**Kick-off: autonomous research vehicle for site patrol trials**

Our inspection crews want to offer unmanned patrol rounds. First we need a small four-wheeled, battery-powered research vehicle on which to try navigation and collision avoidance at walking pace. We'll build three a year in our own workshop and repair them ourselves with hand tools.

**Work**
- 2 m/s, carrying a 20 kg test package on top. Package base: 350 x 140 mm, four M6 screws at 320 x 110 mm.
- Climb a 15 % ramp and stand on it, laden.
- Cross 20 mm thresholds without harm to the electronics.
- Turn round in a 4 m lane. Full left to full right in 2 s.
- One hour's driving per charge. One person changes the batteries on site.

**Size**
- Pass an 800 mm doorway at any steering angle. At most 1.25 m long and 900 mm high.
- At most 80 kg without the package. 60 mm free under everything.

**Fits with**
- The 13 x 5.00-6 turf tyre (330 mm across, 116 mm wide) that our mowers use.
- Our scanning lidar: 60 x 60 x 81 mm, M3 holes on a 40 mm square. It scans 300 to 500 mm above ground, with a free view of 180° ahead.
- Our fisheye camera: 120 mm across, three M4 holes, lens at least 550 mm up, tilted 30° down.
- Places for small extra sensors on M4 screws, to the left and right of the lidar.

**Safety and data**
- A button on the vehicle and a radio link must each stop driving and steering and hold the vehicle. The computer keeps logging.
- One person can push it with flat batteries.
- No more than 60 V DC.
- Travel measured in steps of 1 mm or finer, with direction. Steering angle known at switch-on.

**Surroundings:** halls, tarmac, gravel, short grass; dry weather, 0 to 35 °C.

**Cost aim:** 12,000 euros each in parts and labour, without lidar, camera and computer.

The designer's answer:

**Loads to design for**

The limits give 80 + 20 = 100 kg, or 981 N. I take it as equal on four wheels, 245 N each, and three times that, 740 N, for a bump. The ramp asks 146 N, and rolling at an assumed 3 % asks 29 N. Together that is 175 N x 0.165 m = 29 N m at the driven wheels.

**Layout**

1. **Steered front wheels, not skid steering.** Skidding on the spot drags four tyres sideways: 4 x 0.8 x 245 N x 0.375 m = 294 N m. Across a 450 mm track that needs 108 N m of drive on each side, against 29 N m in all for the ramp. It would also spoil the distance measurement. The wheelbase is 750 mm. At the lock the inner wheel turns 40° and the outer one about 36°.

2. **One motor on a solid rear axle.** A differential would let one wheel spin on gravel, and the brake would lose its hold with it. The solid axle needs one motor and one encoder, which suits the cost aim. In exchange the rear tyres scrub in turns, which costs about 2 x 0.8 x 245 N x 225 / 970 mm = 90 N at full lock.

3. **Batteries low, computer above, sensors in front.** A grey case holds batteries and power parts. A white box with the computer stands on it on four rubber mounts, and the package is screwed to the box's lid. End to end on the deck, the rear box would stand where the shock's upper eye is.

**Driving and holding**

4. **Motor and chain.** A 36 V, 500 W gearmotor gives 10 N m at 480 rpm. A 12:48 chain makes that 120 rpm, or 2.07 m/s, and 10 x 4 x 0.95 = 38 N m rated, 63 N m at peak. A 60-tooth sprocket with the same cover gap would leave 59 mm to the ground; 48 teeth leave 77 mm.

5. **Brake on the armature.** 4 N m there is 4 x 6.25 x 4 = 100 N m at the axle, and the ramp needs 24 N m. A spring applies it and current releases it. A latching lever frees it for pushing, and its switch then keeps the contactor off.

6. **Swing arm.** Motor and axle ride on one welded arm, so the chain keeps its length as the arm moves. One coil-over shock gives 38 mm of travel at the axle.

7. **Axle.** C45, 20 mm in two 6004 bearings. The weakest place is the sprocket's keyway beside the left bearing: 740 N x 110 mm = 81 N m, 127 MPa of bending, before the notch effect and the wheel nut's pull. Its fatigue life with both, and with the drive torque, has to be worked out before release. One bumped wheel puts about 1.2 kN on its bearing, which is rated at 9.9 kN.

**Steering that stays put at a kerb**

8. **Torque.** Standing tyres need about 0.8 x 245 N x 30 mm = 6 N m each. A kerb is worse: peak drive pushes with 63 / 0.165 = 382 N, 85 mm from the kingpin, or 32 N m. A 12 N m gearmotor directly on the column would be overrun. Through 18:54 gears it gives 34 N m rated and 51 N m at peak, at 50°/s. The teeth, module 2 and 12 mm wide, see 944 N and about 130 MPa in C45.

9. **Angle sensing.** An absolute sensor reads the column itself, so gear play doesn't matter and no reference run is needed. Fixed stops and two limit sensors guard the ends.

10. **Front arms.** Each is a 20 x 20 x 2 tube hung by cheek plates from a pivot 37.5 mm above the axle. That is the height of the tie rods' inner balls, so a bump hardly steers the wheel. Travel is 30 mm. Bending at the strut's foot is 740 N x 115 mm = 85 N m, 117 MPa in S355.

11. **Pivots.** An M10 screw clamps a ground stainless tube in each fork, and flanged acetal bushes turn on the tube without grease. The kerb case puts 1.6 kN on an arm's bush: 11 MPa on 16 x 9 mm.

**Frame, boxes and mast**

12. **Frame.** Welded 25 x 25 x 2 S355 tube. The lower rails see 740 N x 198 mm = 147 N m each, 120 MPa. Aluminium 6061 of the same section would have no reserve, as it yields near 110 MPa once welded. Boxes and mast are 2 mm aluminium 5052 to save mass.

13. **Batteries.** Three 12 V, 12 Ah lead blocks give 36 V and 432 Wh. Lithium would save several kilograms, but the mass limit doesn't need it and the cost aim speaks against it.

14. **Mast.** A folded channel carries the lidar's window at 396 to 421 mm and the camera's lens at about 650 mm, with the front stop button between them. Perforated wings on both sides take extra sensors.

**Bought parts**

Tyres, motors with gearheads, brake, shock and struts, bearings, rod ends, chain, encoder, sensors, batteries, converters, controllers and switches.

**Cables and the stop circuit**

- The two stop buttons and the radio relay lie in series in the 12 V of the contactor's and brake's coils. Any one of them cuts both drives and drops the brake. The computer's converter is fed ahead of the contactor and stays on.
- The steering's angle sensor has its 5 V from the interface board, which that converter feeds. Its signal goes to the board and, through a 10 kΩ resistor, to the steering driver, so that a dead driver doesn't pull it down.
- Leads pass sheet metal in grommets. Ties behind the main entries take a pull.
- The wheel sensor's lead hangs free between mast and knuckle, to follow the steering.

**Making three a year**

- Frame: tube sawn and drilled, the front hoop bent, plates laser cut and bent, then welded. Bearing seats are bored or reamed after welding, because welding moves them.
- Shafts, hubs and sleeves: turned. Gears: hobbed. Rims: two dishes, spun over one shared mandrel and welded back to back.
- Chain cover and gear pan: printed in PA12, so no mould is paid for.
- Boxes, mast and brackets: laser cut and bent, with bend radii of at least the sheet's thickness.
- Which of these processes our own workshop has must be asked; the other pieces would be ordered outside.

**Assembly**

1. Weld, machine and coat the frame, arms, knuckles and swing arm; press in the bushes.
2. Hang the front arms; fit stops, pitman arm, gears, column and steering motor.
3. Fit struts, knuckles and gear guard.
4. Build up the swing arm with motor, axle and chain; hang it with its shock.
5. Fit mast, case and white box; connect the leads; close the side hatches.
6. Fit the wheels, then the batteries through the rear door.

**Service**

- Four screws free the battery door. The outer blocks slide out first; the middle one then moves aside, to pass the shock.
- The chain is tensioned by sliding the motor 3 mm either way. Opening its cover means taking off the left rear wheel.
- Most parts come off with hand tools. Changing the pressed bushes and bearings that way is to be tried on the first vehicle.

**Check against the brief**

- Speed: not shown surely. Straight ahead it is 2.07 m/s at rated motor speed and 2.01 m/s with an assumed 5 mm of tyre squash, but it falls with the batteries' voltage; to be tested laden and nearly flat. If it is too slow, a 13-tooth motor sprocket adds 8 %.
- Ramp: met straight ahead, 29 of 38 N m. At full lock it takes about 44 N m, which is within the peak only.
- Holding on the ramp: not met if the chain breaks. With a whole chain the brake holds 100 against 24 N m, but it acts through the chain, so a broken one loses it. A second spring brake must act on the rear axle itself, with at least twice the ramp's 24 N m, to stop a vehicle that already rolls, and with a hand release that keeps the contactor off; its room, mass and current have to be worked out.
- Package: the screw pattern fits, and the base ends 5 mm behind the beacon. The 2 mm lid may sag under narrow feet; to be tested with 20 kg.
- Thresholds: 30 and 38 mm of travel; to be tested.
- Turning: the geometry needs about 3 m. The solid axle will push it wider; to be tested.
- Lock to lock: met, 80° in 1.6 s.
- Endurance: about 200 W (100 W driving, 90 W electronics and brake coil, 10 W steering) from some 260 usable Wh suggests 1.3 h; to be tested.
- Battery change by one person: met, 3.8 kg a block.
- Doorway: met, about 680 mm at the lock.
- Length and height: met, 1.12 m at the lock and 783 mm at the beacon.
- Mass: estimated at 70 kg; to be weighed.
- Ground clearance: met, 77 mm under the chain cover and about 74 mm under its front lug with the springs fully in, less a little tyre squash.
- Tyre, lidar, camera and extra sensors: met. Nothing at scan height stands ahead of the lidar.
- Stops: provided; to be tested on blocks first. The button on the lid is 10 mm behind the package, so a tall package hides it from the front. A second one, in series with it, therefore sits on the front of the mast, 486 mm up. Its head stays 45 mm above the lidar's window.
- Pushing by hand: not met. The lever frees the drive, but without power the steering motor holds its last angle, at worst a tight circle. It needs a clutch that opens by hand and then keeps the contactor off; its room under the mast has to be worked out, and the push is to be tested.
- Voltage: met, 44 V at most.
- Travel steps: met, π x 330 / 1,600 = 0.65 mm, with direction from the encoder's A and B signals. Steering angle at switch-on: met. The steering driver is dead until the contactor closes, so the interface board feeds the absolute sensor ahead of it and reads the angle too.
- Surroundings: dry use only; running at 0 and 35 °C is to be tested. Gravel and short grass roll harder than the assumed 3 %, so climbing and endurance must be tried there too. The seals and fan filter keep out dust, not water.
- Cost: not costed; parts and labour still have to be priced against the 12,000 euros. One drive motor, lead batteries, sawn tube, laser-cut plate and printed covers serve it.

Consequences of the layout:

- The struts' preload equals 137 N at the wheel. Unladen, the front probably rests on its stops and yields only to bumps.
- The controller must slow the vehicle to 1.5 m/s at the lock, about 0.25 g. I estimate that it tips near 0.6 g. This stays open: the height of the package's centre of gravity must be asked, and a tilt test done before laden turns.

**Not yet fit for release**

The model that follows still lacks two changes that the check against the brief asks for: the brake on the rear axle and the steering's clutch. Both hold up its release, and so does the axle's fatigue life, which is still to be worked out.

design.py (build123d, millimetres) builds the pieces and their assembly, and ends with product, the parts list, where each made piece names the folder of its shop programs. Its other words: bodies: what moves as one, the first standing still; joins: how the copies of a body hold; joints: a tree, each at 0 in the pose drawn; stops: copies that meet at the end of a range; loops: pins that close a linkage; couples: gears, screws, belts and cables; rolls: how it runs on the floor; springs: their two ends; cables: drawn only; order: each copy with the way it comes from, and how far; show: about six seconds of the product at work; along: threaded on before the wire is fixed; carries: the load of its use; yearly: how many are made in a year; spec: the ratings, loads, sizes and flows of such a product; drives: what moves each axis; tools: tool points with their payload. Part 1 of 5:

FILE: design.py
"""Autonomous research vehicle on a mini-quad chassis. It faces -y; its left side is +x."""

import cmath
import math

from build123d import *


LEFT, RIGHT = 1, -1
SIDES = (LEFT, RIGHT)
UP, DOWN, FRONT, BACK = (0, 0, 1), (0, 0, -1), (0, -1, 0), (0, 1, 0)
BASE = (Align.CENTER, Align.CENTER, Align.MIN)
TOP = (Align.CENTER, Align.CENTER, Align.MAX)
CLEAR = {3: 3.4, 4: 4.5, 5: 5.5, 6: 6.6, 8: 9, 10: 10.5}  # clearance holes
PITCH = {3: 0.5, 4: 0.7, 5: 0.8, 6: 1, 8: 1.25, 10: 1.5, 12: 1.75, 16: 2}
CLINCH_HOLE = {3: 4.2, 4: 5.4, 5: 6.4, 6: 8.7}  # their edges stay square
EDGE = 0.5  # lead-in chamfer
EDGE_BREAK = 0.3  # on the cut edges of large panels and plates, where a hand meets them
RELIEF = 3  # at the end of a thread
VENT = 4  # in tubes that welding closes
SLEEVE_D, COVER_SLEEVE_D, SLEEVE_PLAY = 10, 8, 0.2  # spacers that take an M6 bolt's squeeze in a tube and in plastic

# Wheels
TYRE_D, TYRE_W, TREAD = 330, 116, 5
TREAD_ROWS, BLOCK_PITCH, BLOCK_W, BLOCK_L = 62, 25, 21, 12
AXLE_Z = TYRE_D / 2
WHEELBASE = 750
BEAD_D, RIM_W = 152.4, 82.6  # 6 x 3.25 inch rim
RIM_D, RIM_H, RIM_T, RIM_R = 184, 48, 1.5, 3
RIM_PCD, RIM_BOLTS = 76, 4
WELL_D, WELL_Z = 124, 14  # the drop centre, into which a bead falls while the tyre is levered on
WELL_DEPTH = (BEAD_D - WELL_D) / 2
VALVE_D, VALVE_ANGLE = 11.5, 45  # the rim hole of a TR13 valve
HUB_D, HUB_FLANGE_D, HUB_FLANGE_T = 46, 98, 8
HUB_IN, HUB_OUT = -34, 14  # from the wheel's mid-plane
FRONT_BEARING = (15, 21.4, 35, 11)  # 6202-2RS: bore, inner ring, outside, width
REAR_BEARING = (20, 27, 42, 12)  # 6004-2RS
FRONT_WASHER, REAR_WASHER = (13, 20, 2), (17, 30, 3)  # under the wheel nuts: bore, outside, thickness

# Frame
TUBE, WALL, TUBE_R = 25, 2, 3
PLATE, THICK_PLATE = 5, 8
S355_BEND_R = 1.5 * PLATE
RAIL_X, RAIL_Z, RAIL_END = 39, 160, 445
RAIL_TOP = RAIL_Z + TUBE / 2
NOSE_W, NOSE_Y, NOSE_Z, NOSE_TOP = 124, 42.5, 143, 238
NOSE_GAP, NOSE_BACK_TOP = 60, 216
NOSE_BACK = NOSE_GAP + 2 * PLATE - NOSE_Y
HOOP_D, HOOP_WALL, HOOP_R, HOOP_Y, HOOP_TOP = 18, 1.5, 36, -111, 291
BRACKET_W, BRACKET_L, BRACKET_Y, BRACKET_BOLT_X = 94, 24, -63, 16
BRACKET_Z = RAIL_Z - HOOP_D / 2 - PLATE
POST_Y, HEAD_Z, HEAD_Y, HEAD_W = 198, 385, -10, 152
HEAD_LEG_X, HEAD_LEG_W = 49, 10
DECK_Z, DECK_END, DECK_W = 260, 615, 500
DECK_TOP = DECK_Z + TUBE / 2
BEARER_Y, CASE_BOLT_X = (270, 530), 215
BULKHEAD_W, BULKHEAD_H = 178, 48

# Front suspension
PIVOT_X, KINGPIN_X, WHEEL_OFFSET = 14, 140, 85
PIVOT_Y = NOSE_BACK - PLATE - NOSE_GAP / 2
TRACK = 2 * (KINGPIN_X + WHEEL_OFFSET)
ARM_L = KINGPIN_X - PIVOT_X
ARM_TUBE, ARM_START, BOSS_D, ARM_COPE = 20, 4, 25, 8.5
# At every pivot an M10 screw clamps a ground tube and two shims in a fork, at 30 N m, and two flanged bushes turn on that tube.
# The shims are picked to fill the welded and coated fork; the end play is the difference of two turned lengths
PIN_HOLE, PIVOT_TUBE_D, THRUST_SHIM, END_PLAY = 10.2, 15.95, 0.5, 0.4
BUSH_BORE, BUSH_D, BUSH_L, BUSH_FLANGE, BUSH_FLANGE_D = 16, 18, 9, 1, 24
BUSH_GRIP, BUSH_PLAY = 0.03, 0.07  # pressed in, the bore closes to 16.04, which is E10
CLEVIS_GAP, CLEVIS_W, CLEVIS_WEB = 45, 32, 24
CLEVIS_H = CLEVIS_GAP + 2 * PLATE
GUSSET_L, GUSSET_R, GUSSET_WRAP, GUSSET_LAP = 60, 18, (30, 235), 16  # the cheeks that hang an arm from its sleeve
STUB_D, STUB_SPIGOT, STUB_THREAD, STUB_THREAD_L = 20, 12, 12, 22
BUMP = 8  # degrees, front arms and swing arm; without a load the preloaded springs keep them fully out
STRUT_D, STRUT_BODY, STRUT_EYE_W = 22, 150, 10
STRUT_EYE_D, STRUT_EYE_BORE, STRUT_FLANGE_D, STRUT_FLANGE_T = 21, 14, 18, 2  # an M8 screw clamps a flanged sleeve in each eye
STRUT_SPRING_D, STRUT_WIRE = 18, 3.8
STRUT_TOP, STRUT_FOOT = (64, HEAD_Z), (110, 190)  # x, z
STRUT_Y = HEAD_Y - PLATE - STRUT_EYE_W / 2
PROBE_Z, PROBE_L, PROBE_GAP = RIM_PCD / 2, 40, 1  # M8 proximity sensor
PROBE_BRACKET_T, PROBE_BRACKET_X, PROBE_BRACKET_Z = 3, 29, 68
KINGPIN_WAY = 17  # the kingpin goes down through the sensor's bracket

# Steering
COLUMN_TURN = 40
COLUMN_Y, COLUMN_D, JOURNAL_D = 128, BUSH_BORE, 20
COLUMN_Z, COLUMN_TOP, COLUMN_LEAD_IN = 166, 262, 2
LEVER, ACKERMANN = 73, -4  # at the lock the inner wheel turns 40 degrees and the outer one 36
PITMAN_L, PITMAN_X, PITMAN_R, PITMAN_HUB_D = 71, 12, 20, 28
TONGUE_W, TONGUE_DEPTH = 6, 2  # the pitman arm's tongue clocks it on its hub for welding
PITMAN_TOP = AXLE_Z + CLEVIS_H / 2
BUSH_PLATE_TOP = RAIL_TOP + THICK_PLATE
PITMAN_HUB_Z = BUSH_PLATE_TOP + BUSH_FLANGE
STOP_D, STOP_H, STOP_WAY = 13, 12, 11  # the pitman arm meets them at 45 degrees, before a tyre rubs; their bolts go down through the motor plate
BALL_W, BALL_SPACER, ROD_END_L = 12, 4, 36
TIE_Z = PITMAN_TOP + BALL_SPACER + BALL_W / 2
PIVOT_Z = TIE_Z  # the arms swing about the tie rods' inner balls, so that a bump doesn't steer
TIE_D, TIE_L, TIE_THREAD_L = 12, 90, 23
MODULE, PINION_TEETH, GEAR_TEETH, BACKLASH = 2, 18, 54, 0.15
GEAR_HUB_Z, GEAR_Z, GEAR_W, GEAR_HUB_D = 206, 222, 12, 32
GEAR_TOP = GEAR_Z + GEAR_W
PINION_Z, PINION_W, MOTOR_SHAFT_D = 221, 16, 12
GEAR_CASE_H, GEAR_CASE_GAP, GEAR_CASE_HUB_GAP = 20, 1.5, 1
GEAR_CASE_EARS = [(side * 55, way * 39) for side in SIDES for way in SIDES]  # from the column
INSERT_D, INSERT_L = 5, 8  # heat-set inserts M4
TRIP_R, TRIP_D, LIMIT_ANGLE = 43, 10, 48  # a limit sensor's face, 4 across, is half over the gear's hole at 41.5 degrees, and wholly at 44
LIMIT_D, LIMIT_PITCH, LIMIT_L = 5, 0.5, 30
RIG_R, RIG_D = 30, 6  # a pin through the motor plate holds the gear straight or at a lock, while the column goes in and the sensors are set
STEER_Y = COLUMN_Y - MODULE * (PINION_TEETH + GEAR_TEETH) / 2
STEER_D, STEER_H, STEER_PILOT, STEER_FLANGE_T = 90, 101, 44, 6
STEER_SCREWS = [(x, y) for x in (-56, 56) for y in (-16, 16)]
MOTOR_PLATE_W, MOTOR_PLATE_T = 130, 6
MOTOR_PLATE_WAIST = 120  # clears the tyres at the lock
MOTOR_PLATE_TOP = NOSE_TOP + MOTOR_PLATE_T
CAP_D, CAP_H, CAP_SPIGOT, CAP_SCREW_X, SENSOR_H = 44, 30, 26, 16, 12
MAGNET_D, MAGNET_H, GLUE_GAP = 6, 3, 0.1
HOLDER_D, HOLDER_H, HOLDER_SPIGOT, HOLDER_SPIGOT_L = 16, 10, 8, 6  # aluminium: it keeps the magnet 7 above the steel column, 2 under the sensor
GUARD_Y, GUARD_Z, GUARD_TOP, GUARD_T, GUARD_LIP = -74, 171, 224, 1.5, 20
GUARD_SCREW_X, GUARD_SCREW_Z, GUARD_SPACER = 52, 214, 30

# Rear drive
SWING_Y, SWING_X, SWING_T = 480, 100, 6
SWING_TUBE_BORE, SWING_BOSS_BORE = 11, 17
SWING_L = WHEELBASE - SWING_Y
SWING_OUT = SWING_X + SWING_T
CARRIER_D, BRACE_Y = 50, 670
HOUSING_D, HOUSING_PILOT, HOUSING_L, HOUSING_PCD = 82, 45, 14, 68
SHIM = 0.5  # behind each outer ring; thicker or thinner ones take up the welded arm's width
AXLE_D, WHEEL_SEAT_D, AXLE_THREAD, AXLE_END = 25, 17, 16, 266
AXLE_SPACER_D = 28  # each wheel nut, at 70 N m, clamps hub, spacer and bearing against the axle's middle
DRIVE_HUB_X = SWING_X + REAR_BEARING[3]
DRIVE_HUB_L, DRIVE_HUB_FACE, DRIVE_HUB_FLANGE_T, DRIVE_HUB_SPIGOT, DRIVE_HUB_PCD, SET_SCREW_Z = 30, 16, 6, 32, 48, 25
CHAIN_PITCH, ROLLER_D, CHAIN_LINKS, SMALL_TEETH, LARGE_TEETH = 9.525, 6.35, 68, 12, 48  # ISO 606 06B-1
CHAIN_X = DRIVE_HUB_X + DRIVE_HUB_FACE + PLATE / 2
MOTOR_D, MOTOR_L, MOTOR_PILOT, MOTOR_SHAFT_L, MOTOR_SCREW, MOTOR_SLIDE = 107, 154, 30, 43, 28, 6
MOTOR_SLOT = 14  # the motor's shaft drops in from above
BRAKE_D, BRAKE_L, BRAKE_NECK_D, BRAKE_LEVER_T = 87, 31, 30, 4  # on the motor's tail
BRAKE_LEVER_L, BRAKE_LEVER_ANGLE, BRAKE_RELEASE, BRAKE_VENT = 100, 30, 30, 50
ENCODER_D, ENCODER_BORE, ENCODER_W, ENCODER_HUB_D, ENCODER_L, ENCODER_GAP = 63.66, 25, 10, 39, 18, 0.5  # 100 poles of 2
ENCODER_X, ENCODER_SCREW_Z = DRIVE_HUB_X + 10, 14
READER, READER_SCREW = (25, 35), (17, 14)  # deep and long; its screws, from the sensing face
READER_FACE = ENCODER_D / 2 + ENCODER_GAP
READER_SCREWS = [(-READER_FACE - READER_SCREW[0], way * READER_SCREW[1]) for way in SIDES]
COVER_IN, COVER_JOINT, COVER_OUT, COVER_T, COVER_EAR_T = 116, 131, 146, 2, 3
COVER_R, COVER_NOSE_R, COVER_SCREW_Y = 88, 38, (641, 698)
SHOCK_TOP, SHOCK_FOOT = (640, 310), (WHEELBASE, 212)  # y, z
SHOCK_EYE_D, SHOCK_EYE_BORE, SHOCK_EYE_W, SHOCK_BODY = 22, 12, 19.4, 88
SHOCK_SLEEVE_BORE, SHOCK_SLEEVE_L = 8.1, 20  # the shock comes with a sleeve in each eye, which an M8 screw clamps between the lugs

# Mast
ALU = 2  # sheet of mast, grey case and white box
MAST_W, MAST_Y, MAST_Z, MAST_TOP, MAST_DEPTH = 112, -46, 352, 575, 84
FOOT_T, FOOT_L, FOOT_Y, FOOT_Z = 3, 48, 16, HEAD_Z + TUBE / 2
MAST_BOLT_Z = (420, 440)
WING_W, WING_H, WING_DEPTH, PERFORATION, PERFORATION_PITCH = 30, 156, 36, 5, 14
BADGE_W, BADGE_H, BADGE_Z, BADGE_HOLE = 100, 90, 486, 31  # the front stop button's collar seats on the mast through that hole
SHELF_W, SHELF_L, SHELF_H, SHELF_T, SHELF_Z = 88, 68, 31, 3, 348
SHELF_SCREWS = [(side * 36, 368) for side in SIDES]  # x, z
LIDAR_W, LIDAR_BASE, LIDAR_H, LIDAR_Y = 60, 40, 81, -82
LIDAR_SCREWS = [(x, y) for x in (-20, 20) for y in (-20, 20)]
BROW_W, BROW_T, BROW_Z, BROW_LEAN = 110, 4, 533, 30
BROW_SCREWS = [(side * x, z) for x, z in ((17, 556), (44, 545), (44, 559)) for side in SIDES]
CAMERA_D, CAMERA_H, CAMERA_RISE, LENS_D = 120, 32, 104, 50
CAMERA_SCREWS = [(0, 40), (-35, -20), (35, -20)]
BAND_AT = (-86, -50, 323)

# Grey case
CASE_W, CASE_H, CASE_Y, CASE_LID_H = 530, 140, 400, 35
CASE_L = 340
CASE_TOP, CASE_FLOOR = DECK_TOP + CASE_H, DECK_TOP + ALU
TRAY_W, TRAY_L = CASE_W - 2 * ALU - 1, CASE_L - 4 * ALU - 0.4
CASE_REAR = CASE_Y + TRAY_L / 2
CASE_SCREW_Y, CASE_SCREW_Z = 110, CASE_TOP - 20
GLAND_W, GLAND_H, GLAND_Z = 476, 78, 328
GLAND_SCREWS = [(x, y) for x in (-228, 0, 228) for y in (-30, 30)]
GLAND_HOLES = [(50, 6), (197, 14)]
GLAND_RELIEF = 32  # in the case's wall, round a grommet's inner flange
BATTERY = (98, 151, 95)  # 12 V 12 Ah block
BATTERY_PITCH, TERMINAL_AT, TERMINAL_SUNK = 98.5, (37, 65), 3  # the terminals lie under the block's top, where the strap can't touch them
STRAP_W, STRAP_INSIDE, STRAP_GAP, STRAP_BOLT_X = 60, 304, 4.5, 163  # its foam pads take up 2 either way in a block's height, and blocks 97 to 100 wide
STRAP_PAD_T, STRAP_PAD_W, STRAP_PAD_LEAD_IN = 6, 15, 15
PULL_W, PULL_T, PULL_L, PULL_GAP = 25, 1, 36, 3
DOORWAY, DOOR_W, DOOR_H, DOOR_LIP, DOOR_Z, LINTEL = 304, 348, 124, 12, 337, 12  # the batteries slide out rearward
DOOR_SCREWS = [(x, y) for x in (-164, 164) for y in (-30, 30)]
PAD_W, PAD_H, PAD_T, PAD_SQUEEZE = 280, 15, 10, 3
BATTERY_Y = CASE_REAR - PAD_T + PAD_SQUEEZE - BATTERY[1] / 2
LOOM_AT, MOTOR_LEAD_AT = (0, 505), (-90, 370)
HATCH_W, HATCH_H, HATCH_Z, HATCH_COVER_W, HATCH_COVER_H = 230, 72, 326, 268, 96  # one in each side wall, to reach the power parts
HATCH_SCREWS = [(side * 126, way * 30) for side in SIDES for way in SIDES]
PANEL = {  # on the right hatch, 120 and more from the tyre: hole, and places along it
    "Main switch": (22.5, [40]),
    "Main fuse": (22.5, [90]),
    "Charging fuse": (12.5, [-65]),
    "Branch fuse": (12.5, [-35, -5]),
    "Charging socket": (16.2, [-95]),
}

# White box
BOX_W, BOX_H, BOX_Y, BOX_WALL_H, BOX_RIM = 500, 168, 420, 148, 22
BOX_L = 360
BUFFER_D, BUFFER_H, BUFFER_X, BUFFER_Y = 40, 30, 185, (275, 530)
BOX_FLOOR = CASE_TOP + BUFFER_H
BOX_FRONT, BOX_TOP = BOX_Y - BOX_L / 2, BOX_FLOOR - ALU + BOX_H
LID_W, LID_LIP, LID_LEDGE, LID_SCREW = 452, 15, 45, (215, 140)
LID_TOP = BOX_TOP + ALU
PAYLOAD_Y, PAYLOAD_PITCH = 450, (320, 110)  # four M6 clinch nuts under the lid, to which the payload is screwed
BOX_HOLES, SUPPLY_HOLE, STOP_LEAD_HOLE = [(-201, 511), (-146, 505)], (20, 484), (-10, 565)  # x, z in the front wall
FAN, FAN_T, FAN_SCREW, FILTER_T, FAN_Y, FAN_Z = 120, 25, 52.5, 12, 312, 516
DECK_PLATE_W, DECK_PLATE_L, DECK_PLATE_H, DECK_PLATE_FOOT = 406, 290, 18, 38
BOARD_W, BOARD_L, BOARD_T, BOARD_AT, STANDOFF_L = 130, 90, 1.6, (85, 440), 10
BOARD_SCREWS = [(x, y) for x in (-60, 60) for y in (-40, 40)] + [(0, -14), (0, 14)]
BOARD_PLUGS = {
    **{name: (13 * (k - 3.5), -38) for k, name in enumerate(("wheel", "left limit", "right limit", "supply", "camera", "fan", "beacon", "radio"))},
    **{name: (17 * (k - 2.5), 38) for k, name in enumerate(("steering", "drive", "speed", "contactor", "brake", "stop"))},
}
BOARD_USB = (62, 0)
STOP_AT, AERIAL_AT = (0, 550), (198, 400)
BEACON_AT = (28, 330)
LID_HOLES = [(-60, 345), (138, 350), BEACON_AT]

# Bought units that stand on a panel: size, middle on that panel, tapped holes M4
UNITS = {
    "Drive controller": ((66, 140, 42), (215, 400), [(-24, -60), (24, 60)]),
    "Steering driver": ((90, 55, 30), (110, 292), [(-38, 18), (38, 18)]),
    "Contactor": ((46, 64, 62), (-170, 330), [(0, -24), (0, 24)]),
    "Power plug": ((72, 30, 16), (114, 247), [(-12, 2), (12, 2)]),
    "Loom plug": ((44, 40, 24), (-168, 234), [(-12, 11), (12, 11)]),
    "Computer": ((150, 180, 56), (-75, 370), [(-60, -75), (60, -75), (-60, 75), (60, 75)]),
    "Radio stop": ((70, 50, 26), (85, 310), [(-27, 0), (27, 0)]),
    "Front converter": ((94, 118, 25), (93, 506), [(-37, -46), (37, 46)]),
    "Side converter": ((110, 132, 30), (315, 517), [(-42, -50), (42, 50)]),
    "Router": ((92, 60, 32), (-106, 284), [(-32, 0), (32, 0)]),
    "Antenna dome": ((76, 76, 34), (136, 286), [(-22, 0), (22, 0)]),
    "Beacon base": ((90, 90, 118), BEACON_AT, [(0, -32), (-28, 16), (28, 16)]),
}
UNIT_THREAD_L = 9


# Linkages
def turned(point, degrees):
    return point * cmath.rect(1, math.radians(degrees))


def pitman_pin(side, turn):
    """Inner end of a tie rod, in plan."""
    return COLUMN_Y * 1j + turned(complex(side * PITMAN_X, -PITMAN_L), turn)


def lever_tip(side):
    """Outer end of a tie rod from its kingpin, with the wheels straight."""
    return turned(LEVER * 1j, side * ACKERMANN)


TIE_CENTRES = abs(KINGPIN_X + lever_tip(LEFT) - pitman_pin(LEFT, 0))


def wheel_turn(side, turn):
    """Angle of a knuckle about z when the column is turned so far."""
    reach = pitman_pin(side, turn) - side * KINGPIN_X
    spread = math.acos((LEVER**2 + abs(reach) ** 2 - TIE_CENTRES**2) / (2 * LEVER * abs(reach)))
    return math.degrees(cmath.phase(reach / lever_tip(side)) - side * spread)


def eye_distance(top, foot, pivot, angle):
    """Length of a strut when the arm that carries its foot is raised by angle."""
    return abs(complex(*top) - complex(*pivot) - turned(complex(*foot) - complex(*pivot), angle))


STRUT_L, STRUT_SHORT = (eye_distance(STRUT_TOP, STRUT_FOOT, (PIVOT_X, PIVOT_Z), a) for a in (0, BUMP))
SHOCK_L, SHOCK_SHORT = (eye_distance(SHOCK_TOP, SHOCK_FOOT, (SWING_Y, AXLE_Z), a) for a in (0, BUMP))
STRUT_SEAT, STRUT_PISTON = 22, STRUT_BODY - 18  # ends of the spring, from the top eye
SHOCK_SEAT, SHOCK_CUP = 20, SHOCK_L - 20


def pitch_radius(teeth):
    return CHAIN_PITCH / 2 / math.sin(math.pi / teeth)


def chain_centres():
    """Distance of the sprockets at which the chain closes, and the slope of its runs."""
    centres = CHAIN_LINKS * CHAIN_PITCH / 4
    for _ in range(20):
        slope = math.asin((pitch_radius(LARGE_TEETH) - pitch_radius(SMALL_TEETH)) / centres)
        wrapped = (SMALL_TEETH + LARGE_TEETH) / 2 + (LARGE_TEETH - SMALL_TEETH) * slope / math.pi
        centres = (CHAIN_LINKS - wrapped) * CHAIN_PITCH / 2 / math.cos(slope)
    return centres, math.degrees(slope)


CHAIN_CENTRES, CHAIN_SLOPE = chain_centres()
CHAIN_RUN = CHAIN_CENTRES * math.cos(math.radians(CHAIN_SLOPE)) / CHAIN_PITCH


# Sketches that several pieces share
def xy(point):
    return point.real, point.imag


def ring_of(diameter, count, start=0):
    return [xy(turned(diameter / 2, start + 360 * k / count)) for k in range(count)]


def half_section(points):
    """A closed outline of (radius, z), to be revolved about z."""
    with BuildSketch(Plane.XZ) as section:
        Polygon(*points, align=None)
    return section.sketch


def bent(line, thickness, radius):
    """The section of a bent sheet. line is one of its faces with sharp corners; the metal lies to the left of it."""
    near = [complex(*p) for p in line]
    ways = [(b - a) / abs(b - a) for a, b in zip(near, near[1:])]
    pairs = list(zip(ways[:1] + ways, ways + ways[-1:]))
    far = [p + 1j * thickness * (a + b) / (1 + (b / a).real) for p, (a, b) in zip(near, pairs)]
    with BuildSketch() as section:
        Polygon(*map(xy, near + far[::-1]), align=None)
        for p, q, (a, b) in list(zip(near, far, pairs))[1:-1]:
            outside, inside = (p, q) if (b / a).imag > 0 else (q, p)
            fillet(section.vertices().sort_by_distance(xy(inside))[0], radius)
            fillet(section.vertices().sort_by_distance(xy(outside))[0], radius + thickness)
    return section.sketch


def channel(width, height, thickness, radius=None):
    """A U that stands on the origin, by its outer sizes."""
    return bent([(-width / 2, height), (-width / 2, 0), (width / 2, 0), (width / 2, height)], thickness, radius or thickness)


def hat(width, height, foot, thickness):
    """A hat section on its two feet; width and height are those of the room under it."""
    x = width / 2
    return bent([(-x - foot, 0), (-x, 0), (-x, height), (x, height), (x, 0), (x + foot, 0)], thickness, thickness)


def broken(sheet, edge):
    """A panel with both edges of its cut faces chamfered; with no edge, as the laser leaves it."""
    cut = sheet.faces().filter_by(GeomType.PLANE).filter_by(lambda face: face.area < face.outer_wire().length * ALU / 2)
    return sheet.solid().chamfer(edge, None, cut.edges().filter_by(lambda e: not math.isclose(e.length, ALU))) if edge else sheet


def opening_edges(panel):
    """The edges of a panel's windows and vents, without its round holes."""
    return [e for face in panel.faces() for opening in face.inner_wires() if len(opening.edges()) > 1 for e in opening.edges()]


def wrap(*circles):
    """The outline of a band drawn round circles (x, y, radius), given anticlockwise."""
    rounds = [(complex(x, y), r) for x, y, r in circles]
    pairs = list(zip(rounds, rounds[1:] + rounds[:1]))
    normals = [(q - p) / abs(q - p) * cmath.rect(1, -math.acos((r - s) / abs(q - p))) for (p, r), (q, s) in pairs]
    with BuildSketch() as outline:
        with BuildLine():
            for ((p, r), (q, s)), normal, following in zip(pairs, normals, normals[1:] + normals[:1]):
                Line(xy(p + r * normal), xy(q + s * normal))
                middle = normal * cmath.rect(1, cmath.phase(following / normal) % math.tau / 2)
                ThreePointArc(*(xy(q + s * n) for n in (normal, middle, following)))
        make_face()
    return outline.sketch


def involute_teeth(teeth):
    """A spur gear's outline, 20 degrees, with a tooth on +x."""
    pitch, angle = MODULE * teeth / 2, math.radians(20)
    base, tip, root = pitch * math.cos(angle), pitch + MODULE, pitch - 1.25 * MODULE

    def half_width(r):
        at = math.acos(min(base / r, 1))
        return math.degrees((math.pi * MODULE - 2 * BACKLASH) / (4 * pitch) + math.tan(angle) - angle - math.tan(at) + at)

    start = max(base, root)
    with BuildSketch() as outline:
        with BuildLine():
            for k in range(teeth):
                middle, step = 360 * k / teeth, 360 / teeth
                for way in (-1, 1):
                    flank = [xy(turned(r, middle + way * half_width(r))) for r in (start, (start + tip) / 2, tip)]
                    ThreePointArc(*flank)
                    if root < base:
                        Line(xy(turned(root, middle + way * half_width(base))), flank[0])
                ThreePointArc(*(xy(turned(tip, middle + way * half_width(tip))) for way in (-1, 0, 1)))
                ThreePointArc(*(xy(turned(root, middle + a)) for a in (half_width(start), step / 2, step - half_width(start))))
        make_face()
    return outline.sketch


def sprocket_teeth(teeth):
    """A sprocket's outline to ISO 606, with a roller's seat on +x."""
    pitch, seat, step = pitch_radius(teeth), 0.51 * ROLLER_D, 360 / teeth
    tip = pitch + 0.22 * CHAIN_PITCH
    lip = pitch + turned(seat, 115 + 45 / teeth)
    crest = turned(tip, step / 2 - math.degrees(0.7 / tip))
    with BuildSketch() as outline:
        with BuildLine():
            for k in range(teeth):
                ThreePointArc(*(xy(turned(p, k * step)) for p in (lip.conjugate(), pitch - seat, lip)))
                Polyline(*(xy(turned(p, k * step)) for p in (lip, crest, turned(crest.conjugate(), step), turned(lip.conjugate(), step))))
        make_face()
    return outline.sketch


KEYS = {12: (4, 2.5, 1.8), 16: (5, 3, 2.3), 17: (5, 3, 2.3), 20: (6, 3.5, 2.8)}  # DIN 6885 by shaft: width, depth in shaft, depth in hub


def hub_keyway(bore):
    width, _, depth = KEYS[bore]
    with BuildSketch() as keyway:
        Rectangle(bore / 2 + depth, width, align=(Align.MIN, Align.CENTER))
    return keyway.sketch


def key_floor(shaft, z):
    """The floor of a shaft's keyway on +x; its length runs along the shaft."""
    return Plane((shaft / 2 - KEYS[shaft][1], 0, z), x_dir=UP, z_dir=(1, 0, 0))


def shaft_keyway(shaft, z, length):
    with BuildSketch(key_floor(shaft, z)) as keyway:
        SlotOverall(length, KEYS[shaft][0])
    return keyway.sketch


def bore_line(d, start, end):
    """A through bore with a lead-in at each end."""
    return [(d / 2 + EDGE, start), (d / 2, start + EDGE), (d / 2, end - EDGE), (d / 2 + EDGE, end)]


def round_line(d, start, end):
    return [(d / 2 - EDGE, start), (d / 2, start + EDGE), (d / 2, end - EDGE), (d / 2 - EDGE, end)]


def thread_end(d, shoulder, end):
    """A threaded end with its relief and its chamfer."""
    core, pitch = d / 2 - 0.75 * PITCH[d], PITCH[d]
    return [(core, shoulder), (core, shoulder + RELIEF), (d / 2, shoulder + RELIEF), (d / 2, end - 0.75 * pitch), (core, end)]


def solid_of(outside, inside=None):
    """The section between a turned piece's outer and inner line, both with z rising."""
    return half_section(outside + (inside or [(0, outside[0][1]), (0, outside[-1][1])])[::-1])


# Frame: welded steel, powder coated silver. Tubes run along z from 0.
LOWER_RAIL_L = RAIL_END - NOSE_BACK
POST_L = HEAD_Z - RAIL_Z - TUBE
REAR_POST_L = DECK_Z - RAIL_Z - TUBE
HEAD_RAIL_L = POST_Y + TUBE / 2 - HEAD_Y
DECK_RAIL_L = DECK_END - POST_Y - TUBE / 2
RUNG_L = 2 * RAIL_X - TUBE
BEARER_L = DECK_W / 2 - RAIL_X - TUBE / 2
TUBE_HOLES = {  # cross holes along y: place along the tube, diameter, through one wall or both
    "Lower rail": [(COLUMN_Y - NOSE_BACK, d, walls) for d, walls in ((CLEAR[6], 2), (SLEEVE_D + SLEEVE_PLAY, 1))],
    "Post": [(POST_L / 4, VENT, 1)],
    "Rear post": [(REAR_POST_L / 2, VENT, 1)],
    "Rung": [(RUNG_L / 2, VENT, 1)],
    "Bearer": [(CASE_BOLT_X - RAIL_X - TUBE / 2, d, walls) for d, walls in ((CLEAR[6], 2), (SLEEVE_D + SLEEVE_PLAY, 1))],
    "Brace": [(SWING_X, VENT, 1)],
}


def square_tube(length, holes=()):
    with BuildPart() as tube:
        with BuildSketch():
            RectangleRounded(TUBE, TUBE, TUBE_R)
            RectangleRounded(TUBE - 2 * WALL, TUBE - 2 * WALL, TUBE_R - WALL, mode=Mode.SUBTRACT)
        extrude(amount=length)
        for z, d, walls in holes:
            with BuildSketch(Plane.XZ.offset(TUBE / 2)):
                with Locations((0, z)):
                    Circle(d / 2)
            extrude(amount=-TUBE * walls / 2, mode=Mode.SUBTRACT)
    return tube.part


def make_lower_rail():
    return square_tube(LOWER_RAIL_L, TUBE_HOLES["Lower rail"])


def make_post():
    return square_tube(POST_L, TUBE_HOLES["Post"])


def make_rear_post():
    return square_tube(REAR_POST_L, TUBE_HOLES["Rear post"])


def make_head_rail():
    return square_tube(HEAD_RAIL_L)


def make_deck_rail():
    return square_tube(DECK_RAIL_L)


def make_rung():
    return square_tube(RUNG_L, TUBE_HOLES["Rung"])


def make_bearer():
    return square_tube(BEARER_L, TUBE_HOLES["Bearer"])


CRUSH_LINES = round_line(SLEEVE_D, 0, TUBE - WALL), [(CLEAR[6] / 2, 0), (CLEAR[6] / 2, TUBE - WALL)]


def make_crush_sleeve():
    """Stands in a tube and takes a through bolt's squeeze"""
    with BuildPart() as sleeve:
        revolve(solid_of(*CRUSH_LINES), Axis.Z)
    return sleeve.part


def make_hoop():
    """Origin: the middle between its two ends, on the nose."""
    y, z = HOOP_Y + NOSE_Y, HOOP_TOP - HOOP_D / 2 - HOOP_R - RAIL_Z
    with BuildPart() as hoop:
        with BuildLine() as path:
            for side in SIDES:
                FilletPolyline((side * HOOP_R, 0, 0), (side * HOOP_R, y, 0), (side * HOOP_R, y, z), radius=HOOP_R)
            ThreePointArc((HOOP_R, y, z), (0, y, z + HOOP_R), (-HOOP_R, y, z))
        with BuildSketch(Plane.XZ):
            with Locations((HOOP_R, 0)):
                Circle(HOOP_D / 2)
                Circle(HOOP_D / 2 - HOOP_WALL, mode=Mode.SUBTRACT)
        sweep(path=path.wire())
    return hoop.part


HOOP_VENT_Z = RAIL_Z - AXLE_Z + 2


def make_nose():
    """The channel that the front arms swing in. Origin: the middle of the front axle."""
    bottom = NOSE_Z - AXLE_Z
    with BuildPart() as nose:
        with BuildSketch(Plane.YZ):
            add(bent([(-NOSE_Y, NOSE_TOP - AXLE_Z), (-NOSE_Y, bottom), (NOSE_BACK, bottom), (NOSE_BACK, NOSE_BACK_TOP - AXLE_Z)], PLATE, PLATE))
        extrude(amount=NOSE_W / 2, both=True)
        with BuildSketch(Plane.XZ):
            with Locations(*[(side * GUARD_SCREW_X, GUARD_SCREW_Z - AXLE_Z) for side in SIDES]):
                Circle(5 / 2)  # tapped M5
            with Locations(*[(side * HOOP_R, HOOP_VENT_Z) for side in SIDES]):
                Circle(VENT / 2)  # vents the hoop
        extrude(amount=NOSE_Y, mode=Mode.SUBTRACT)
        with BuildSketch(Plane.XZ):
            with Locations(*[(side * PIVOT_X, PIVOT_Z - AXLE_Z) for side in SIDES]):
                Circle(PIN_HOLE / 2)
        extrude(amount=NOSE_Y, both=True, mode=Mode.SUBTRACT)
    return nose.part


def make_nose_bracket():
    with BuildPart() as bracket:
        with BuildSketch():
            RectangleRounded(BRACKET_W, BRACKET_L, 3)
            with GridLocations(2 * BRACKET_BOLT_X, 0, 2, 1):
                Circle(CLEAR[6] / 2, mode=Mode.SUBTRACT)
        extrude(amount=PLATE)
    return bracket.part


LIMIT_AT = [xy(turned(TRIP_R * 1j, side * LIMIT_ANGLE)) for side in SIDES]
MOTOR_PLATE_TAPS = [(x, y + STEER_Y - COLUMN_Y, 6) for x, y in STEER_SCREWS] + [(side * CAP_SCREW_X, 0, 4) for side in SIDES]
MOTOR_PLATE_HOLES = [(0, RIG_R, RIG_D), *[(side * RAIL_X, 0, STOP_WAY) for side in SIDES], *[(x, y, CLEAR[4]) for x, y in GEAR_CASE_EARS]]


def make_motor_plate():
    """Carries the steering motor and the column's upper bearing. Origin: the column."""
    front, back, wide, narrow = -NOSE_Y - COLUMN_Y, POST_Y - TUBE / 2 - COLUMN_Y, MOTOR_PLATE_W / 2, RAIL_X + TUBE / 2 - 3
    waist, ear = MOTOR_PLATE_WAIST / 2, GEAR_CASE_EARS[0][1]
    edge = [(wide, front), (wide, -ear - 8), (waist, -ear + 8), (waist, ear + 6), (narrow, back)]
    with BuildPart() as plate:
        with BuildSketch() as outline:
            Polygon(*edge, *[(-x, y) for x, y in edge[::-1]], align=None)
            fillet(outline.vertices().filter_by(lambda v: v.Y < back - 1), 4)
            Circle(CAP_SPIGOT / 2, mode=Mode.SUBTRACT)
            with Locations((0, STEER_Y - COLUMN_Y)):
                Circle(STEER_PILOT / 2, mode=Mode.SUBTRACT)
            for x, y, d in MOTOR_PLATE_TAPS + MOTOR_PLATE_HOLES:
                with Locations((x, y)):
                    Circle(d / 2, mode=Mode.SUBTRACT)
            with Locations(*LIMIT_AT):
                Circle(LIMIT_D / 2, mode=Mode.SUBTRACT)  # tapped M5 x 0.5
        extrude(amount=MOTOR_PLATE_T)
    return plate.part


STRUT_HOLE = 8.2


def make_head_plate():
    """Closes the head rails and carries the struts' upper eyes. Its legs tie them down to the motor plate, and so to the nose."""
    with BuildPart() as plate:
        with BuildSketch() as outline:
            RectangleRounded(HEAD_W, TUBE, 8)
            with GridLocations(2 * HEAD_LEG_X, 0, 2, 1):
                Rectangle(HEAD_LEG_W, HEAD_Z - MOTOR_PLATE_TOP, align=(Align.CENTER, Align.MAX))
            fillet(outline.vertices().filter_by(lambda v: abs(v.Y + TUBE / 2) < 0.1 and abs(v.X) < HEAD_LEG_X + HEAD_LEG_W), 5)
            with GridLocations(2 * STRUT_TOP[0], 0, 2, 1):
                Circle(STRUT_HOLE / 2, mode=Mode.SUBTRACT)
        extrude(amount=PLATE)
    return plate.part


def make_mast_foot():
    with BuildPart() as foot:
        with BuildSketch(Plane.XZ):
            add(channel(MAST_W - 2 * ALU, MAST_BOLT_Z[1] + 12 - FOOT_Z, FOOT_T))
        extrude(amount=FOOT_L / 2, both=True)
        with BuildSketch(Plane.YZ):
            with Locations(*[(0, z - FOOT_Z) for z in MAST_BOLT_Z]):
                Circle(CLEAR[6] / 2)
        extrude(amount=MAST_W, both=True, mode=Mode.SUBTRACT)
    return foot.part


def make_bulkhead():
    """Holds the swing arm's boss near both its ends; its legs rise along z"""
    reach = SWING_Y - RAIL_END
    with BuildPart() as fork:
        with BuildSketch(Plane.XZ):
            add(channel(BULKHEAD_W, reach + 18, PLATE, S355_BEND_R))
        extrude(amount=BULKHEAD_H / 2, both=True)
        chamfer(fork.edges().filter_by(Axis.X).group_by(Axis.Z)[-1], 12)
        with BuildSketch(Plane.YZ):
            with Locations((0, reach)):
                Circle(BOSS_D / 2)
        extrude(amount=BULKHEAD_W, both=True, mode=Mode.SUBTRACT)
    return fork.part


SHOCK_HOLE = 8.2
UPPER_LUG_EYE, LOWER_LUG_EYE = (SHOCK_TOP[0] - DECK_END + TUBE / 2, SHOCK_TOP[1] - DECK_TOP), (0, SHOCK_FOOT[1] - AXLE_Z)


def make_upper_shock_lug():
    """Origin: the middle of its foot on the last rung"""
    with BuildPart() as lug:
        with BuildSketch():
            add(wrap((0, 0, TUBE / 2 - TUBE_R), (*UPPER_LUG_EYE, 13)))
            Rectangle(4 * TUBE, TUBE, align=(Align.CENTER, Align.MAX), mode=Mode.SUBTRACT)
            with Locations(UPPER_LUG_EYE):
                Circle(SHOCK_HOLE / 2, mode=Mode.SUBTRACT)
        extrude(amount=PLATE)
    return lug.part


# Front arms and knuckles
ARM_PIVOT_L, KINGPIN_TUBE_L, SWING_TUBE_L = (fork - 2 * THRUST_SHIM for fork in (NOSE_GAP, CLEVIS_GAP, 2 * SWING_X))
SLEEVE_L, KINGPIN_BOSS_L, SWING_BOSS_L = (tube - 2 * BUSH_FLANGE - END_PLAY for tube in (ARM_PIVOT_L, KINGPIN_TUBE_L, SWING_TUBE_L))


def pivot_tube_lines(length, bore):
    """Its ends are left full, to spread the screw's squeeze."""
    r, end, edge = PIVOT_TUBE_D / 2, length / 2, EDGE / 2
    return [(r - edge, -end), (r, edge - end), (r, end - edge), (r - edge, end)], [(bore / 2, -end), (bore / 2, end)]


def pivot_tube(length, bore):
    with BuildPart() as tube:
        revolve(solid_of(*pivot_tube_lines(length, bore)), Axis.Z)
    return tube.part


def make_arm_pivot_tube():
    return pivot_tube(ARM_PIVOT_L, PIN_HOLE)


def make_kingpin_tube():
    return pivot_tube(KINGPIN_TUBE_L, PIN_HOLE)


def boss_lines(length):
    return round_line(BOSS_D, -length / 2, length / 2), bore_line(BUSH_D, -length / 2, length / 2)


def boss(length):
    with BuildPart() as part:
        revolve(solid_of(*boss_lines(length)), Axis.Z)
    return part.part


def make_arm_sleeve():
    return boss(SLEEVE_L)


def make_kingpin_boss():
    return boss(KINGPIN_BOSS_L)


def make_arm_tube():
    """Along x from under the pivot's axis, coped for the kingpin's boss."""
    with BuildPart() as tube:
        with BuildSketch(Plane.YZ.offset(ARM_START)):
            RectangleRounded(ARM_TUBE, ARM_TUBE, TUBE_R)
            RectangleRounded(ARM_TUBE - 2 * WALL, ARM_TUBE - 2 * WALL, TUBE_R - WALL, mode=Mode.SUBTRACT)
        extrude(amount=ARM_L - ARM_START - ARM_COPE)
        with Locations((ARM_L, 0, 0)):
            Cylinder(BOSS_D / 2, 2 * ARM_TUBE, mode=Mode.SUBTRACT)
    return tube.part


def make_arm_gusset():
    """One lies on each face of the arm's tube. Origin: the pivot's axis."""
    top = AXLE_Z + ARM_TUBE / 2 - PIVOT_Z
    upper, lower = (xy(turned(GUSSET_R, angle)) for angle in GUSSET_WRAP)
    with BuildPart() as gusset:
        with BuildSketch():
            Polygon((0, 0), lower, (ARM_START, top - GUSSET_LAP), (GUSSET_L, top - GUSSET_LAP), (GUSSET_L, top), upper, align=None)
            Circle(BOSS_D / 2, mode=Mode.SUBTRACT)
        extrude(amount=PLATE / 2, both=True)
    return gusset.part


STRUT_SLEEVE_L, STRUT_SLEEVE_R = STRUT_FLANGE_T + STRUT_EYE_W, STRUT_EYE_BORE / 2 - 0.03
STRUT_SLEEVE_LINES = (
    [*round_line(STRUT_FLANGE_D, 0, STRUT_FLANGE_T), (STRUT_SLEEVE_R, STRUT_FLANGE_T), (STRUT_SLEEVE_R, STRUT_SLEEVE_L - EDGE / 2), (STRUT_SLEEVE_R - EDGE / 2, STRUT_SLEEVE_L)],
    [(STRUT_HOLE / 2, 0), (STRUT_HOLE / 2, STRUT_SLEEVE_L)],
)


def make_strut_sleeve():
    """The strut's eye turns on it. Origin: under the screw's head"""
    with BuildPart() as sleeve:
        revolve(solid_of(*STRUT_SLEEVE_LINES), Axis.Z)
    return sleeve.part


def make_strut_tab():
    """Origin: the strut's lower eye."""
    with BuildPart() as tab:
        with BuildSketch():
            Circle(10)
            Rectangle(20, STRUT_FOOT[1] - AXLE_Z + 4, align=(Align.CENTER, Align.MAX))
            Circle(STRUT_HOLE / 2, mode=Mode.SUBTRACT)
        extrude(amount=PLATE)
    return tab.part


def clevis(side):
    """A knuckle's C, with the steering lever on its upper leg. Origin: the kingpin at axle height."""
    half, out, tip = CLEVIS_H / 2, CLEVIS_WEB + PLATE, lever_tip(LEFT)
    leg = CLEVIS_WEB - S355_BEND_R - 0.5
    with BuildPart() as knuckle:
        with BuildSketch(Plane.XZ):
            add(bent([(0, -half), (out, -half), (out, half), (0, half)], PLATE, S355_BEND_R))
        extrude(amount=CLEVIS_W / 2, both=True)
        with BuildSketch(Plane.XY.offset(-half)):
            Circle(CLEVIS_W / 2)
        extrude(amount=PLATE)
        with BuildSketch(Plane.XY.offset(half - PLATE)):
            add(wrap((0, 0, leg), (*xy(tip), 11)))
            with Locations(xy(tip)):
                Circle(8.2 / 2, mode=Mode.SUBTRACT)
        extrude(amount=PLATE)
        Cylinder(PIN_HOLE / 2, CLEVIS_H, mode=Mode.SUBTRACT)
        Cylinder(STUB_SPIGOT / 2, 2 * out, rotation=(0, 90, 0), mode=Mode.SUBTRACT)
        if side == RIGHT:
            mirror(about=Plane.YZ, mode=Mode.REPLACE)
    return knuckle.part


def make_left_clevis():
    return clevis(LEFT)


def make_right_clevis():
    return clevis(RIGHT)


STUB_SHOULDER, STUB_SEAT_END = WHEEL_OFFSET + HUB_IN, WHEEL_OFFSET + HUB_OUT + FRONT_WASHER[2] / 2 - RELIEF  # the thread reaches into the washer and centres it
STUB_END = STUB_SEAT_END + STUB_THREAD_L
STUB_SEAT_R = FRONT_BEARING[0] / 2 - 0.005
STUB_LINE = [
    (STUB_SPIGOT / 2 - 0.55, CLEVIS_WEB), (STUB_SPIGOT / 2 - 0.05, CLEVIS_WEB + EDGE), (STUB_SPIGOT / 2 - 0.05, CLEVIS_WEB + PLATE),
    (STUB_D / 2, CLEVIS_WEB + PLATE), (STUB_D / 2, STUB_SHOULDER), (STUB_SEAT_R, STUB_SHOULDER),
    (STUB_SEAT_R, STUB_SEAT_END - EDGE), (STUB_SEAT_R - EDGE, STUB_SEAT_END), *thread_end(STUB_THREAD, STUB_SEAT_END, STUB_END),
]


def make_stub_axle():
    """Along z from the kingpin."""
    with BuildPart() as stub:
        revolve(solid_of(STUB_LINE), Axis.Z)
    return stub.part


def make_sensor_bracket():
    """Holds the wheel sensor on the right knuckle, and shields it. Drawn for a wheel on +x."""
    x, z = PROBE_BRACKET_X + PROBE_BRACKET_T, PROBE_BRACKET_Z
    with BuildPart() as bracket:
        with BuildSketch(Plane.XZ):
            add(bent([(x, STUB_D / 2 + 3), (x, z), (-20, z)], PROBE_BRACKET_T, PROBE_BRACKET_T))
        extrude(amount=CLEVIS_W / 2 - 3, both=True)
        with Locations((x, 0, PROBE_Z)):
            Cylinder(8 / 2, 4 * PROBE_BRACKET_T, rotation=(0, 90, 0), mode=Mode.SUBTRACT)  # tapped M8 x 1
        Cylinder(KINGPIN_WAY / 2, z, align=BASE, mode=Mode.SUBTRACT)
    return bracket.part


# Wheels: the axle is z, which points outward from the mid-plane
def rim_line():
    """The dish's open side from its middle outward, with sharp corners."""
    well, seat, lip, flange = WELL_D / 2 - RIM_T, BEAD_D / 2 - RIM_T, RIM_D / 2 - RIM_T, RIM_W / 2 + RIM_T
    return [(0, RIM_T), (well, RIM_T), (well, WELL_Z), (seat, WELL_Z + WELL_DEPTH), (seat, flange), (lip, flange), (lip, RIM_H)]


RIM_HOLE = HUB_D + 0.4
VALVE_SEAT = Rot(0, 0, VALVE_ANGLE) * Location(((WELL_D + WELL_DEPTH) / 2 - RIM_T, 0, WELL_Z + WELL_DEPTH / 2), (0, -45, 0))  # on the well's slope


def make_inner_dish():
    """Two dishes, welded back to back all round the well, make a rim."""
    with BuildPart() as rim:
        with BuildSketch(Plane.XZ):
            add(bent(rim_line()[::-1], RIM_T, RIM_R))
        revolve(axis=Axis.Z)
        Cylinder(RIM_HOLE / 2, RIM_H, mode=Mode.SUBTRACT)
        with Locations(*ring_of(RIM_PCD, RIM_BOLTS)):
            Cylinder(CLEAR[8] / 2, RIM_H, mode=Mode.SUBTRACT)
    return rim.part


def make_outer_dish():
    with BuildPart() as rim:
        add(make_inner_dish())
        with Locations(VALVE_SEAT):
            Cylinder(VALVE_D / 2, 4 * RIM_T, mode=Mode.SUBTRACT)
    return rim.part


HUB_BACK = -RIM_T - HUB_FLANGE_T
HUB_LINE = [
    (HUB_D / 2 - EDGE, HUB_IN), (HUB_D / 2, HUB_IN + EDGE), (HUB_D / 2, HUB_BACK), *round_line(HUB_FLANGE_D, HUB_BACK, -RIM_T),
    (HUB_D / 2, -RIM_T), (HUB_D / 2, HUB_OUT - EDGE), (HUB_D / 2 - EDGE, HUB_OUT),
]
FRONT_SEAT_R, FRONT_HUB_BORE = FRONT_BEARING[2] / 2 - 0.01, 30  # the middle of N7: the outer ring turns under its load
FRONT_HUB_INSIDE = [
    (FRONT_SEAT_R + EDGE, HUB_IN), (FRONT_SEAT_R, HUB_IN + EDGE), (FRONT_SEAT_R, HUB_IN + FRONT_BEARING[3]), (FRONT_HUB_BORE / 2, HUB_IN + FRONT_BEARING[3]),
    (FRONT_HUB_BORE / 2, HUB_OUT - FRONT_BEARING[3]), (FRONT_SEAT_R, HUB_OUT - FRONT_BEARING[3]), (FRONT_SEAT_R, HUB_OUT - EDGE), (FRONT_SEAT_R + EDGE, HUB_OUT),
]


def make_front_hub():
    with BuildPart() as hub:
        revolve(solid_of(HUB_LINE, FRONT_HUB_INSIDE), Axis.Z)
        with Locations(*ring_of(RIM_PCD, RIM_BOLTS)):
            Cylinder(CLEAR[8] / 2, RIM_H, mode=Mode.SUBTRACT)
    return hub.part


SPACER_L, SPACER_BORE = HUB_OUT - HUB_IN - 2 * FRONT_BEARING[3], 15.5
SPACER_LINES = round_line(STUB_D, 0, SPACER_L), bore_line(SPACER_BORE, 0, SPACER_L)


def make_bearing_spacer():
    with BuildPart() as spacer:
        revolve(solid_of(*SPACER_LINES), Axis.Z)
    return spacer.part


REAR_HUB_INSIDE = bore_line(WHEEL_SEAT_D, HUB_IN, HUB_OUT)


def make_rear_hub():
    with BuildPart() as hub:
        revolve(solid_of(HUB_LINE, REAR_HUB_INSIDE), Axis.Z)
        extrude(hub_keyway(WHEEL_SEAT_D), amount=RIM_H, both=True, mode=Mode.SUBTRACT)
        with Locations(*ring_of(RIM_PCD, RIM_BOLTS)):
            Cylinder(CLEAR[8] / 2, RIM_H, mode=Mode.SUBTRACT)
    return hub.part


# Steering: pieces on the column have their origin on its axis, the column itself at the floor
COLUMN_GROOVE = (15.2, RAIL_TOP - 1.6, RAIL_TOP - 0.5)  # DIN 471 16 x 1
COLUMN_R, JOURNAL_R = COLUMN_D / 2 - 0.02, JOURNAL_D / 2 - 0.04
COLUMN_KEYS, COLUMN_KEY_L = ((PITMAN_HUB_Z + GEAR_HUB_Z) / 2, (GEAR_HUB_Z + GEAR_TOP) / 2), 20

COLUMN_LINE = [
    (COLUMN_R - COLUMN_LEAD_IN, COLUMN_Z), (COLUMN_R, COLUMN_Z + COLUMN_LEAD_IN), (COLUMN_R, COLUMN_GROOVE[1]), (COLUMN_GROOVE[0] / 2, COLUMN_GROOVE[1]),
    (COLUMN_GROOVE[0] / 2, COLUMN_GROOVE[2]), (COLUMN_R, COLUMN_GROOVE[2]), (COLUMN_R, GEAR_TOP), (JOURNAL_R, GEAR_TOP),
    (JOURNAL_R, COLUMN_TOP - EDGE), (JOURNAL_R - EDGE, COLUMN_TOP),
]


def make_column():
    with BuildPart() as column:
        revolve(solid_of(COLUMN_LINE), Axis.Z)
        for z in COLUMN_KEYS:
            extrude(shaft_keyway(COLUMN_D, z, COLUMN_KEY_L), amount=COLUMN_D, mode=Mode.SUBTRACT)
        with Locations((0, 0, COLUMN_TOP)):
            Cylinder(HOLDER_SPIGOT / 2, HOLDER_SPIGOT_L + 1, align=TOP, mode=Mode.SUBTRACT)
    return column.part


HOLDER_SPIGOT_R = (HOLDER_SPIGOT - GLUE_GAP) / 2
HOLDER_LINE = [(HOLDER_SPIGOT_R - EDGE, -HOLDER_SPIGOT_L), (HOLDER_SPIGOT_R, EDGE - HOLDER_SPIGOT_L), (HOLDER_SPIGOT_R, 0), *round_line(HOLDER_D, 0, HOLDER_H)]


def make_magnet_holder():
    """Origin: the column's top"""
    with BuildPart() as holder:
        revolve(solid_of(HOLDER_LINE), Axis.Z)
        with Locations((0, 0, HOLDER_H)):
            Cylinder((MAGNET_D + GLUE_GAP) / 2, MAGNET_H, align=TOP, mode=Mode.SUBTRACT)
    return holder.part


def make_bush_plate():
    """Welded on the rails; its seat is then reamed in line with the motor plate's"""
    with BuildPart() as plate:
        with BuildSketch():
            RectangleRounded(2 * RAIL_X + TUBE, 28, 6)
            Circle(BUSH_D / 2, mode=Mode.SUBTRACT)
            with GridLocations(2 * RAIL_X, 0, 2, 1):
                Circle(CLEAR[6] / 2, mode=Mode.SUBTRACT)
        extrude(amount=THICK_PLATE)
    return plate.part


STOP_LINES = round_line(STOP_D, 0, STOP_H), [(CLEAR[6] / 2, 0), (CLEAR[6] / 2, STOP_H)]


def make_steering_stop():
    with BuildPart() as stop:
        revolve(solid_of(*STOP_LINES), Axis.Z)
    return stop.part


def make_pitman_arm():
    with BuildPart() as arm:
        with BuildSketch():
            add(wrap((0, 0, PITMAN_R), (-PITMAN_X, -PITMAN_L, 11), (PITMAN_X, -PITMAN_L, 11)))
            Circle(PITMAN_HUB_D / 2 + 0.1, mode=Mode.SUBTRACT)
            with Locations((0, TONGUE_DEPTH - PITMAN_HUB_D / 2 - 0.3)):
                Rectangle(TONGUE_W - 0.1, 2 * TONGUE_DEPTH, align=(Align.CENTER, Align.MAX))
            with Locations(*[(side * PITMAN_X, -PITMAN_L) for side in SIDES]):
                Circle(8 / 2, mode=Mode.SUBTRACT)  # tapped M8
        extrude(amount=THICK_PLATE)
    return arm.part


PITMAN_HUB_L = GEAR_HUB_Z - PITMAN_HUB_Z
PITMAN_HUB_LINES = round_line(PITMAN_HUB_D, 0, PITMAN_HUB_L), bore_line(COLUMN_D, 0, PITMAN_HUB_L)


def make_pitman_hub():
    with BuildPart() as hub:
        revolve(solid_of(*PITMAN_HUB_LINES), Axis.Z)
        extrude(hub_keyway(COLUMN_D), amount=PITMAN_HUB_L, mode=Mode.SUBTRACT)
        with Locations((0, -PITMAN_HUB_D / 2, 0)):
            Box(TONGUE_W, 2 * TONGUE_DEPTH, PITMAN_HUB_L, align=BASE, mode=Mode.SUBTRACT)
    return hub.part


RIG_HOLES = [xy(turned(RIG_R * 1j, way * COLUMN_TURN)) for way in (-1, 0, 1)]
GEAR_D, PINION_D, GEAR_HUB_L = MODULE * (GEAR_TEETH + 2), MODULE * (PINION_TEETH + 2), GEAR_Z - GEAR_HUB_Z
GEAR_LINES = (
    [(GEAR_HUB_D / 2 - EDGE, -GEAR_HUB_L), (GEAR_HUB_D / 2, EDGE - GEAR_HUB_L), (GEAR_HUB_D / 2, 0), (GEAR_D / 2, 0), (GEAR_D / 2, GEAR_W)],
    bore_line(COLUMN_D, -GEAR_HUB_L, GEAR_W),
)


def make_steering_gear():
    with BuildPart() as gear:
        extrude(involute_teeth(GEAR_TEETH), amount=GEAR_W)
        Cylinder(GEAR_HUB_D / 2, GEAR_HUB_L, align=TOP)
        chamfer(gear.edges().group_by(Axis.Z)[0], EDGE)
        revolve(solid_of(GEAR_LINES[1]), Axis.Z, mode=Mode.SUBTRACT)
        extrude(hub_keyway(COLUMN_D), amount=GEAR_HUB_L, both=True, mode=Mode.SUBTRACT)
        with Locations((0, TRIP_R)):
            Cylinder(TRIP_D / 2, GEAR_W, align=BASE, mode=Mode.SUBTRACT)  # trips the limit switches
        with Locations(*RIG_HOLES):
            Cylinder(RIG_D / 2, GEAR_W, align=BASE, mode=Mode.SUBTRACT)
    return gear.part


PINION_LINES = [(PINION_D / 2, 0), (PINION_D / 2, PINION_W)], bore_line(MOTOR_SHAFT_D, 0, PINION_W)


def make_steering_pinion():
    with BuildPart() as pinion:
        extrude(involute_teeth(PINION_TEETH), amount=PINION_W)
        revolve(solid_of(PINION_LINES[1]), Axis.Z, mode=Mode.SUBTRACT)
        extrude(hub_keyway(MOTOR_SHAFT_D), amount=PINION_W, mode=Mode.SUBTRACT)
    return pinion.part


def make_gear_case():
    """A pan round both gears, which the motor plate closes. Origin: the column, at the pan's rim"""
    pinion_y = STEER_Y - COLUMN_Y

    def outline(gap):
        return wrap((0, pinion_y, PINION_D / 2 + gap), (0, 0, GEAR_D / 2 + gap))

    with BuildPart() as pan:
        extrude(outline(GEAR_CASE_GAP + COVER_T), amount=-GEAR_CASE_H)
        fillet(pan.faces().sort_by(Axis.Z)[0].edges(), 1.5)
        with BuildSketch():
            for x, y in GEAR_CASE_EARS:
                add(wrap((x, y, 5.5), (0.75 * x, 0.75 * y, 9)))
            with Locations(*GEAR_CASE_EARS):
                Circle(INSERT_D / 2, mode=Mode.SUBTRACT)
        extrude(amount=-INSERT_L - 1)
        extrude(outline(GEAR_CASE_GAP), amount=COVER_T - GEAR_CASE_H, mode=Mode.SUBTRACT)
        with BuildSketch():
            Circle(GEAR_HUB_D / 2 + GEAR_CASE_HUB_GAP)
            with Locations((0, pinion_y)):
                Circle(11.5)  # clears the pinion's circlip
        extrude(amount=-GEAR_CASE_H, mode=Mode.SUBTRACT)
    return pan.part


CAP_LINES = (
    [(CAP_SPIGOT / 2 - 0.55, -MOTOR_PLATE_T), (CAP_SPIGOT / 2 - 0.05, EDGE - MOTOR_PLATE_T), (CAP_SPIGOT / 2 - 0.05, 0), *round_line(CAP_D, 0, CAP_H)],
    bore_line(JOURNAL_D, -MOTOR_PLATE_T, CAP_H),
)


def make_column_bearing():
    with BuildPart() as cap:
        revolve(solid_of(*CAP_LINES), Axis.Z)
        with GridLocations(2 * CAP_SCREW_X, 0, 2, 1):
            Cylinder(CLEAR[4] / 2, CAP_H, align=BASE, mode=Mode.SUBTRACT)
    return cap.part


TIE_END = [(TIE_D / 2, TIE_L / 2 - TIE_THREAD_L - EDGE), (TIE_D / 2 - EDGE, TIE_L / 2 - TIE_THREAD_L), *thread_end(8, TIE_L / 2 - TIE_THREAD_L, TIE_L / 2)]
TIE_LINE = [(r, -z) for r, z in TIE_END[::-1]] + TIE_END


def make_tie_rod():
    with BuildPart() as rod:
        revolve(solid_of(TIE_LINE), Axis.Z)
    return rod.part


def make_gear_guard():
    """Origin: the middle of its lower front edge."""
    height = GUARD_TOP - GUARD_Z
    with BuildPart() as guard:
        with BuildSketch(Plane.YZ):
            add(bent([(0, height), (0, 0), (GUARD_LIP, 0)], GUARD_T, GUARD_T))
        extrude(amount=NOSE_W / 2, both=True)
        fillet(guard.edges().filter_by(Axis.Y).group_by(Axis.Z)[-1], 4)
        with Locations(*[(side * BRACKET_BOLT_X, BRACKET_Y - GUARD_Y) for side in SIDES]):
            Cylinder(CLEAR[6] / 2, 4 * GUARD_T, mode=Mode.SUBTRACT)
        with Locations(*[(side * GUARD_SCREW_X, 0, GUARD_SCREW_Z - GUARD_Z) for side in SIDES]):
            Cylinder(CLEAR[5] / 2, 4 * GUARD_T, rotation=(90, 0, 0), mode=Mode.SUBTRACT)
    return guard.part


# Swing arm and rear axle. Plates and covers: origin on the axle, x rearward, y up.
def side_plate_taps(side):
    taps = [(*p, 6) for p in ring_of(HOUSING_PCD, 4, 45)]
    if side == LEFT:
        return taps + [(y - WHEELBASE, 0, 6) for y in COVER_SCREW_Y]
    return taps + [(x, y, 3) for x, y in READER_SCREWS]
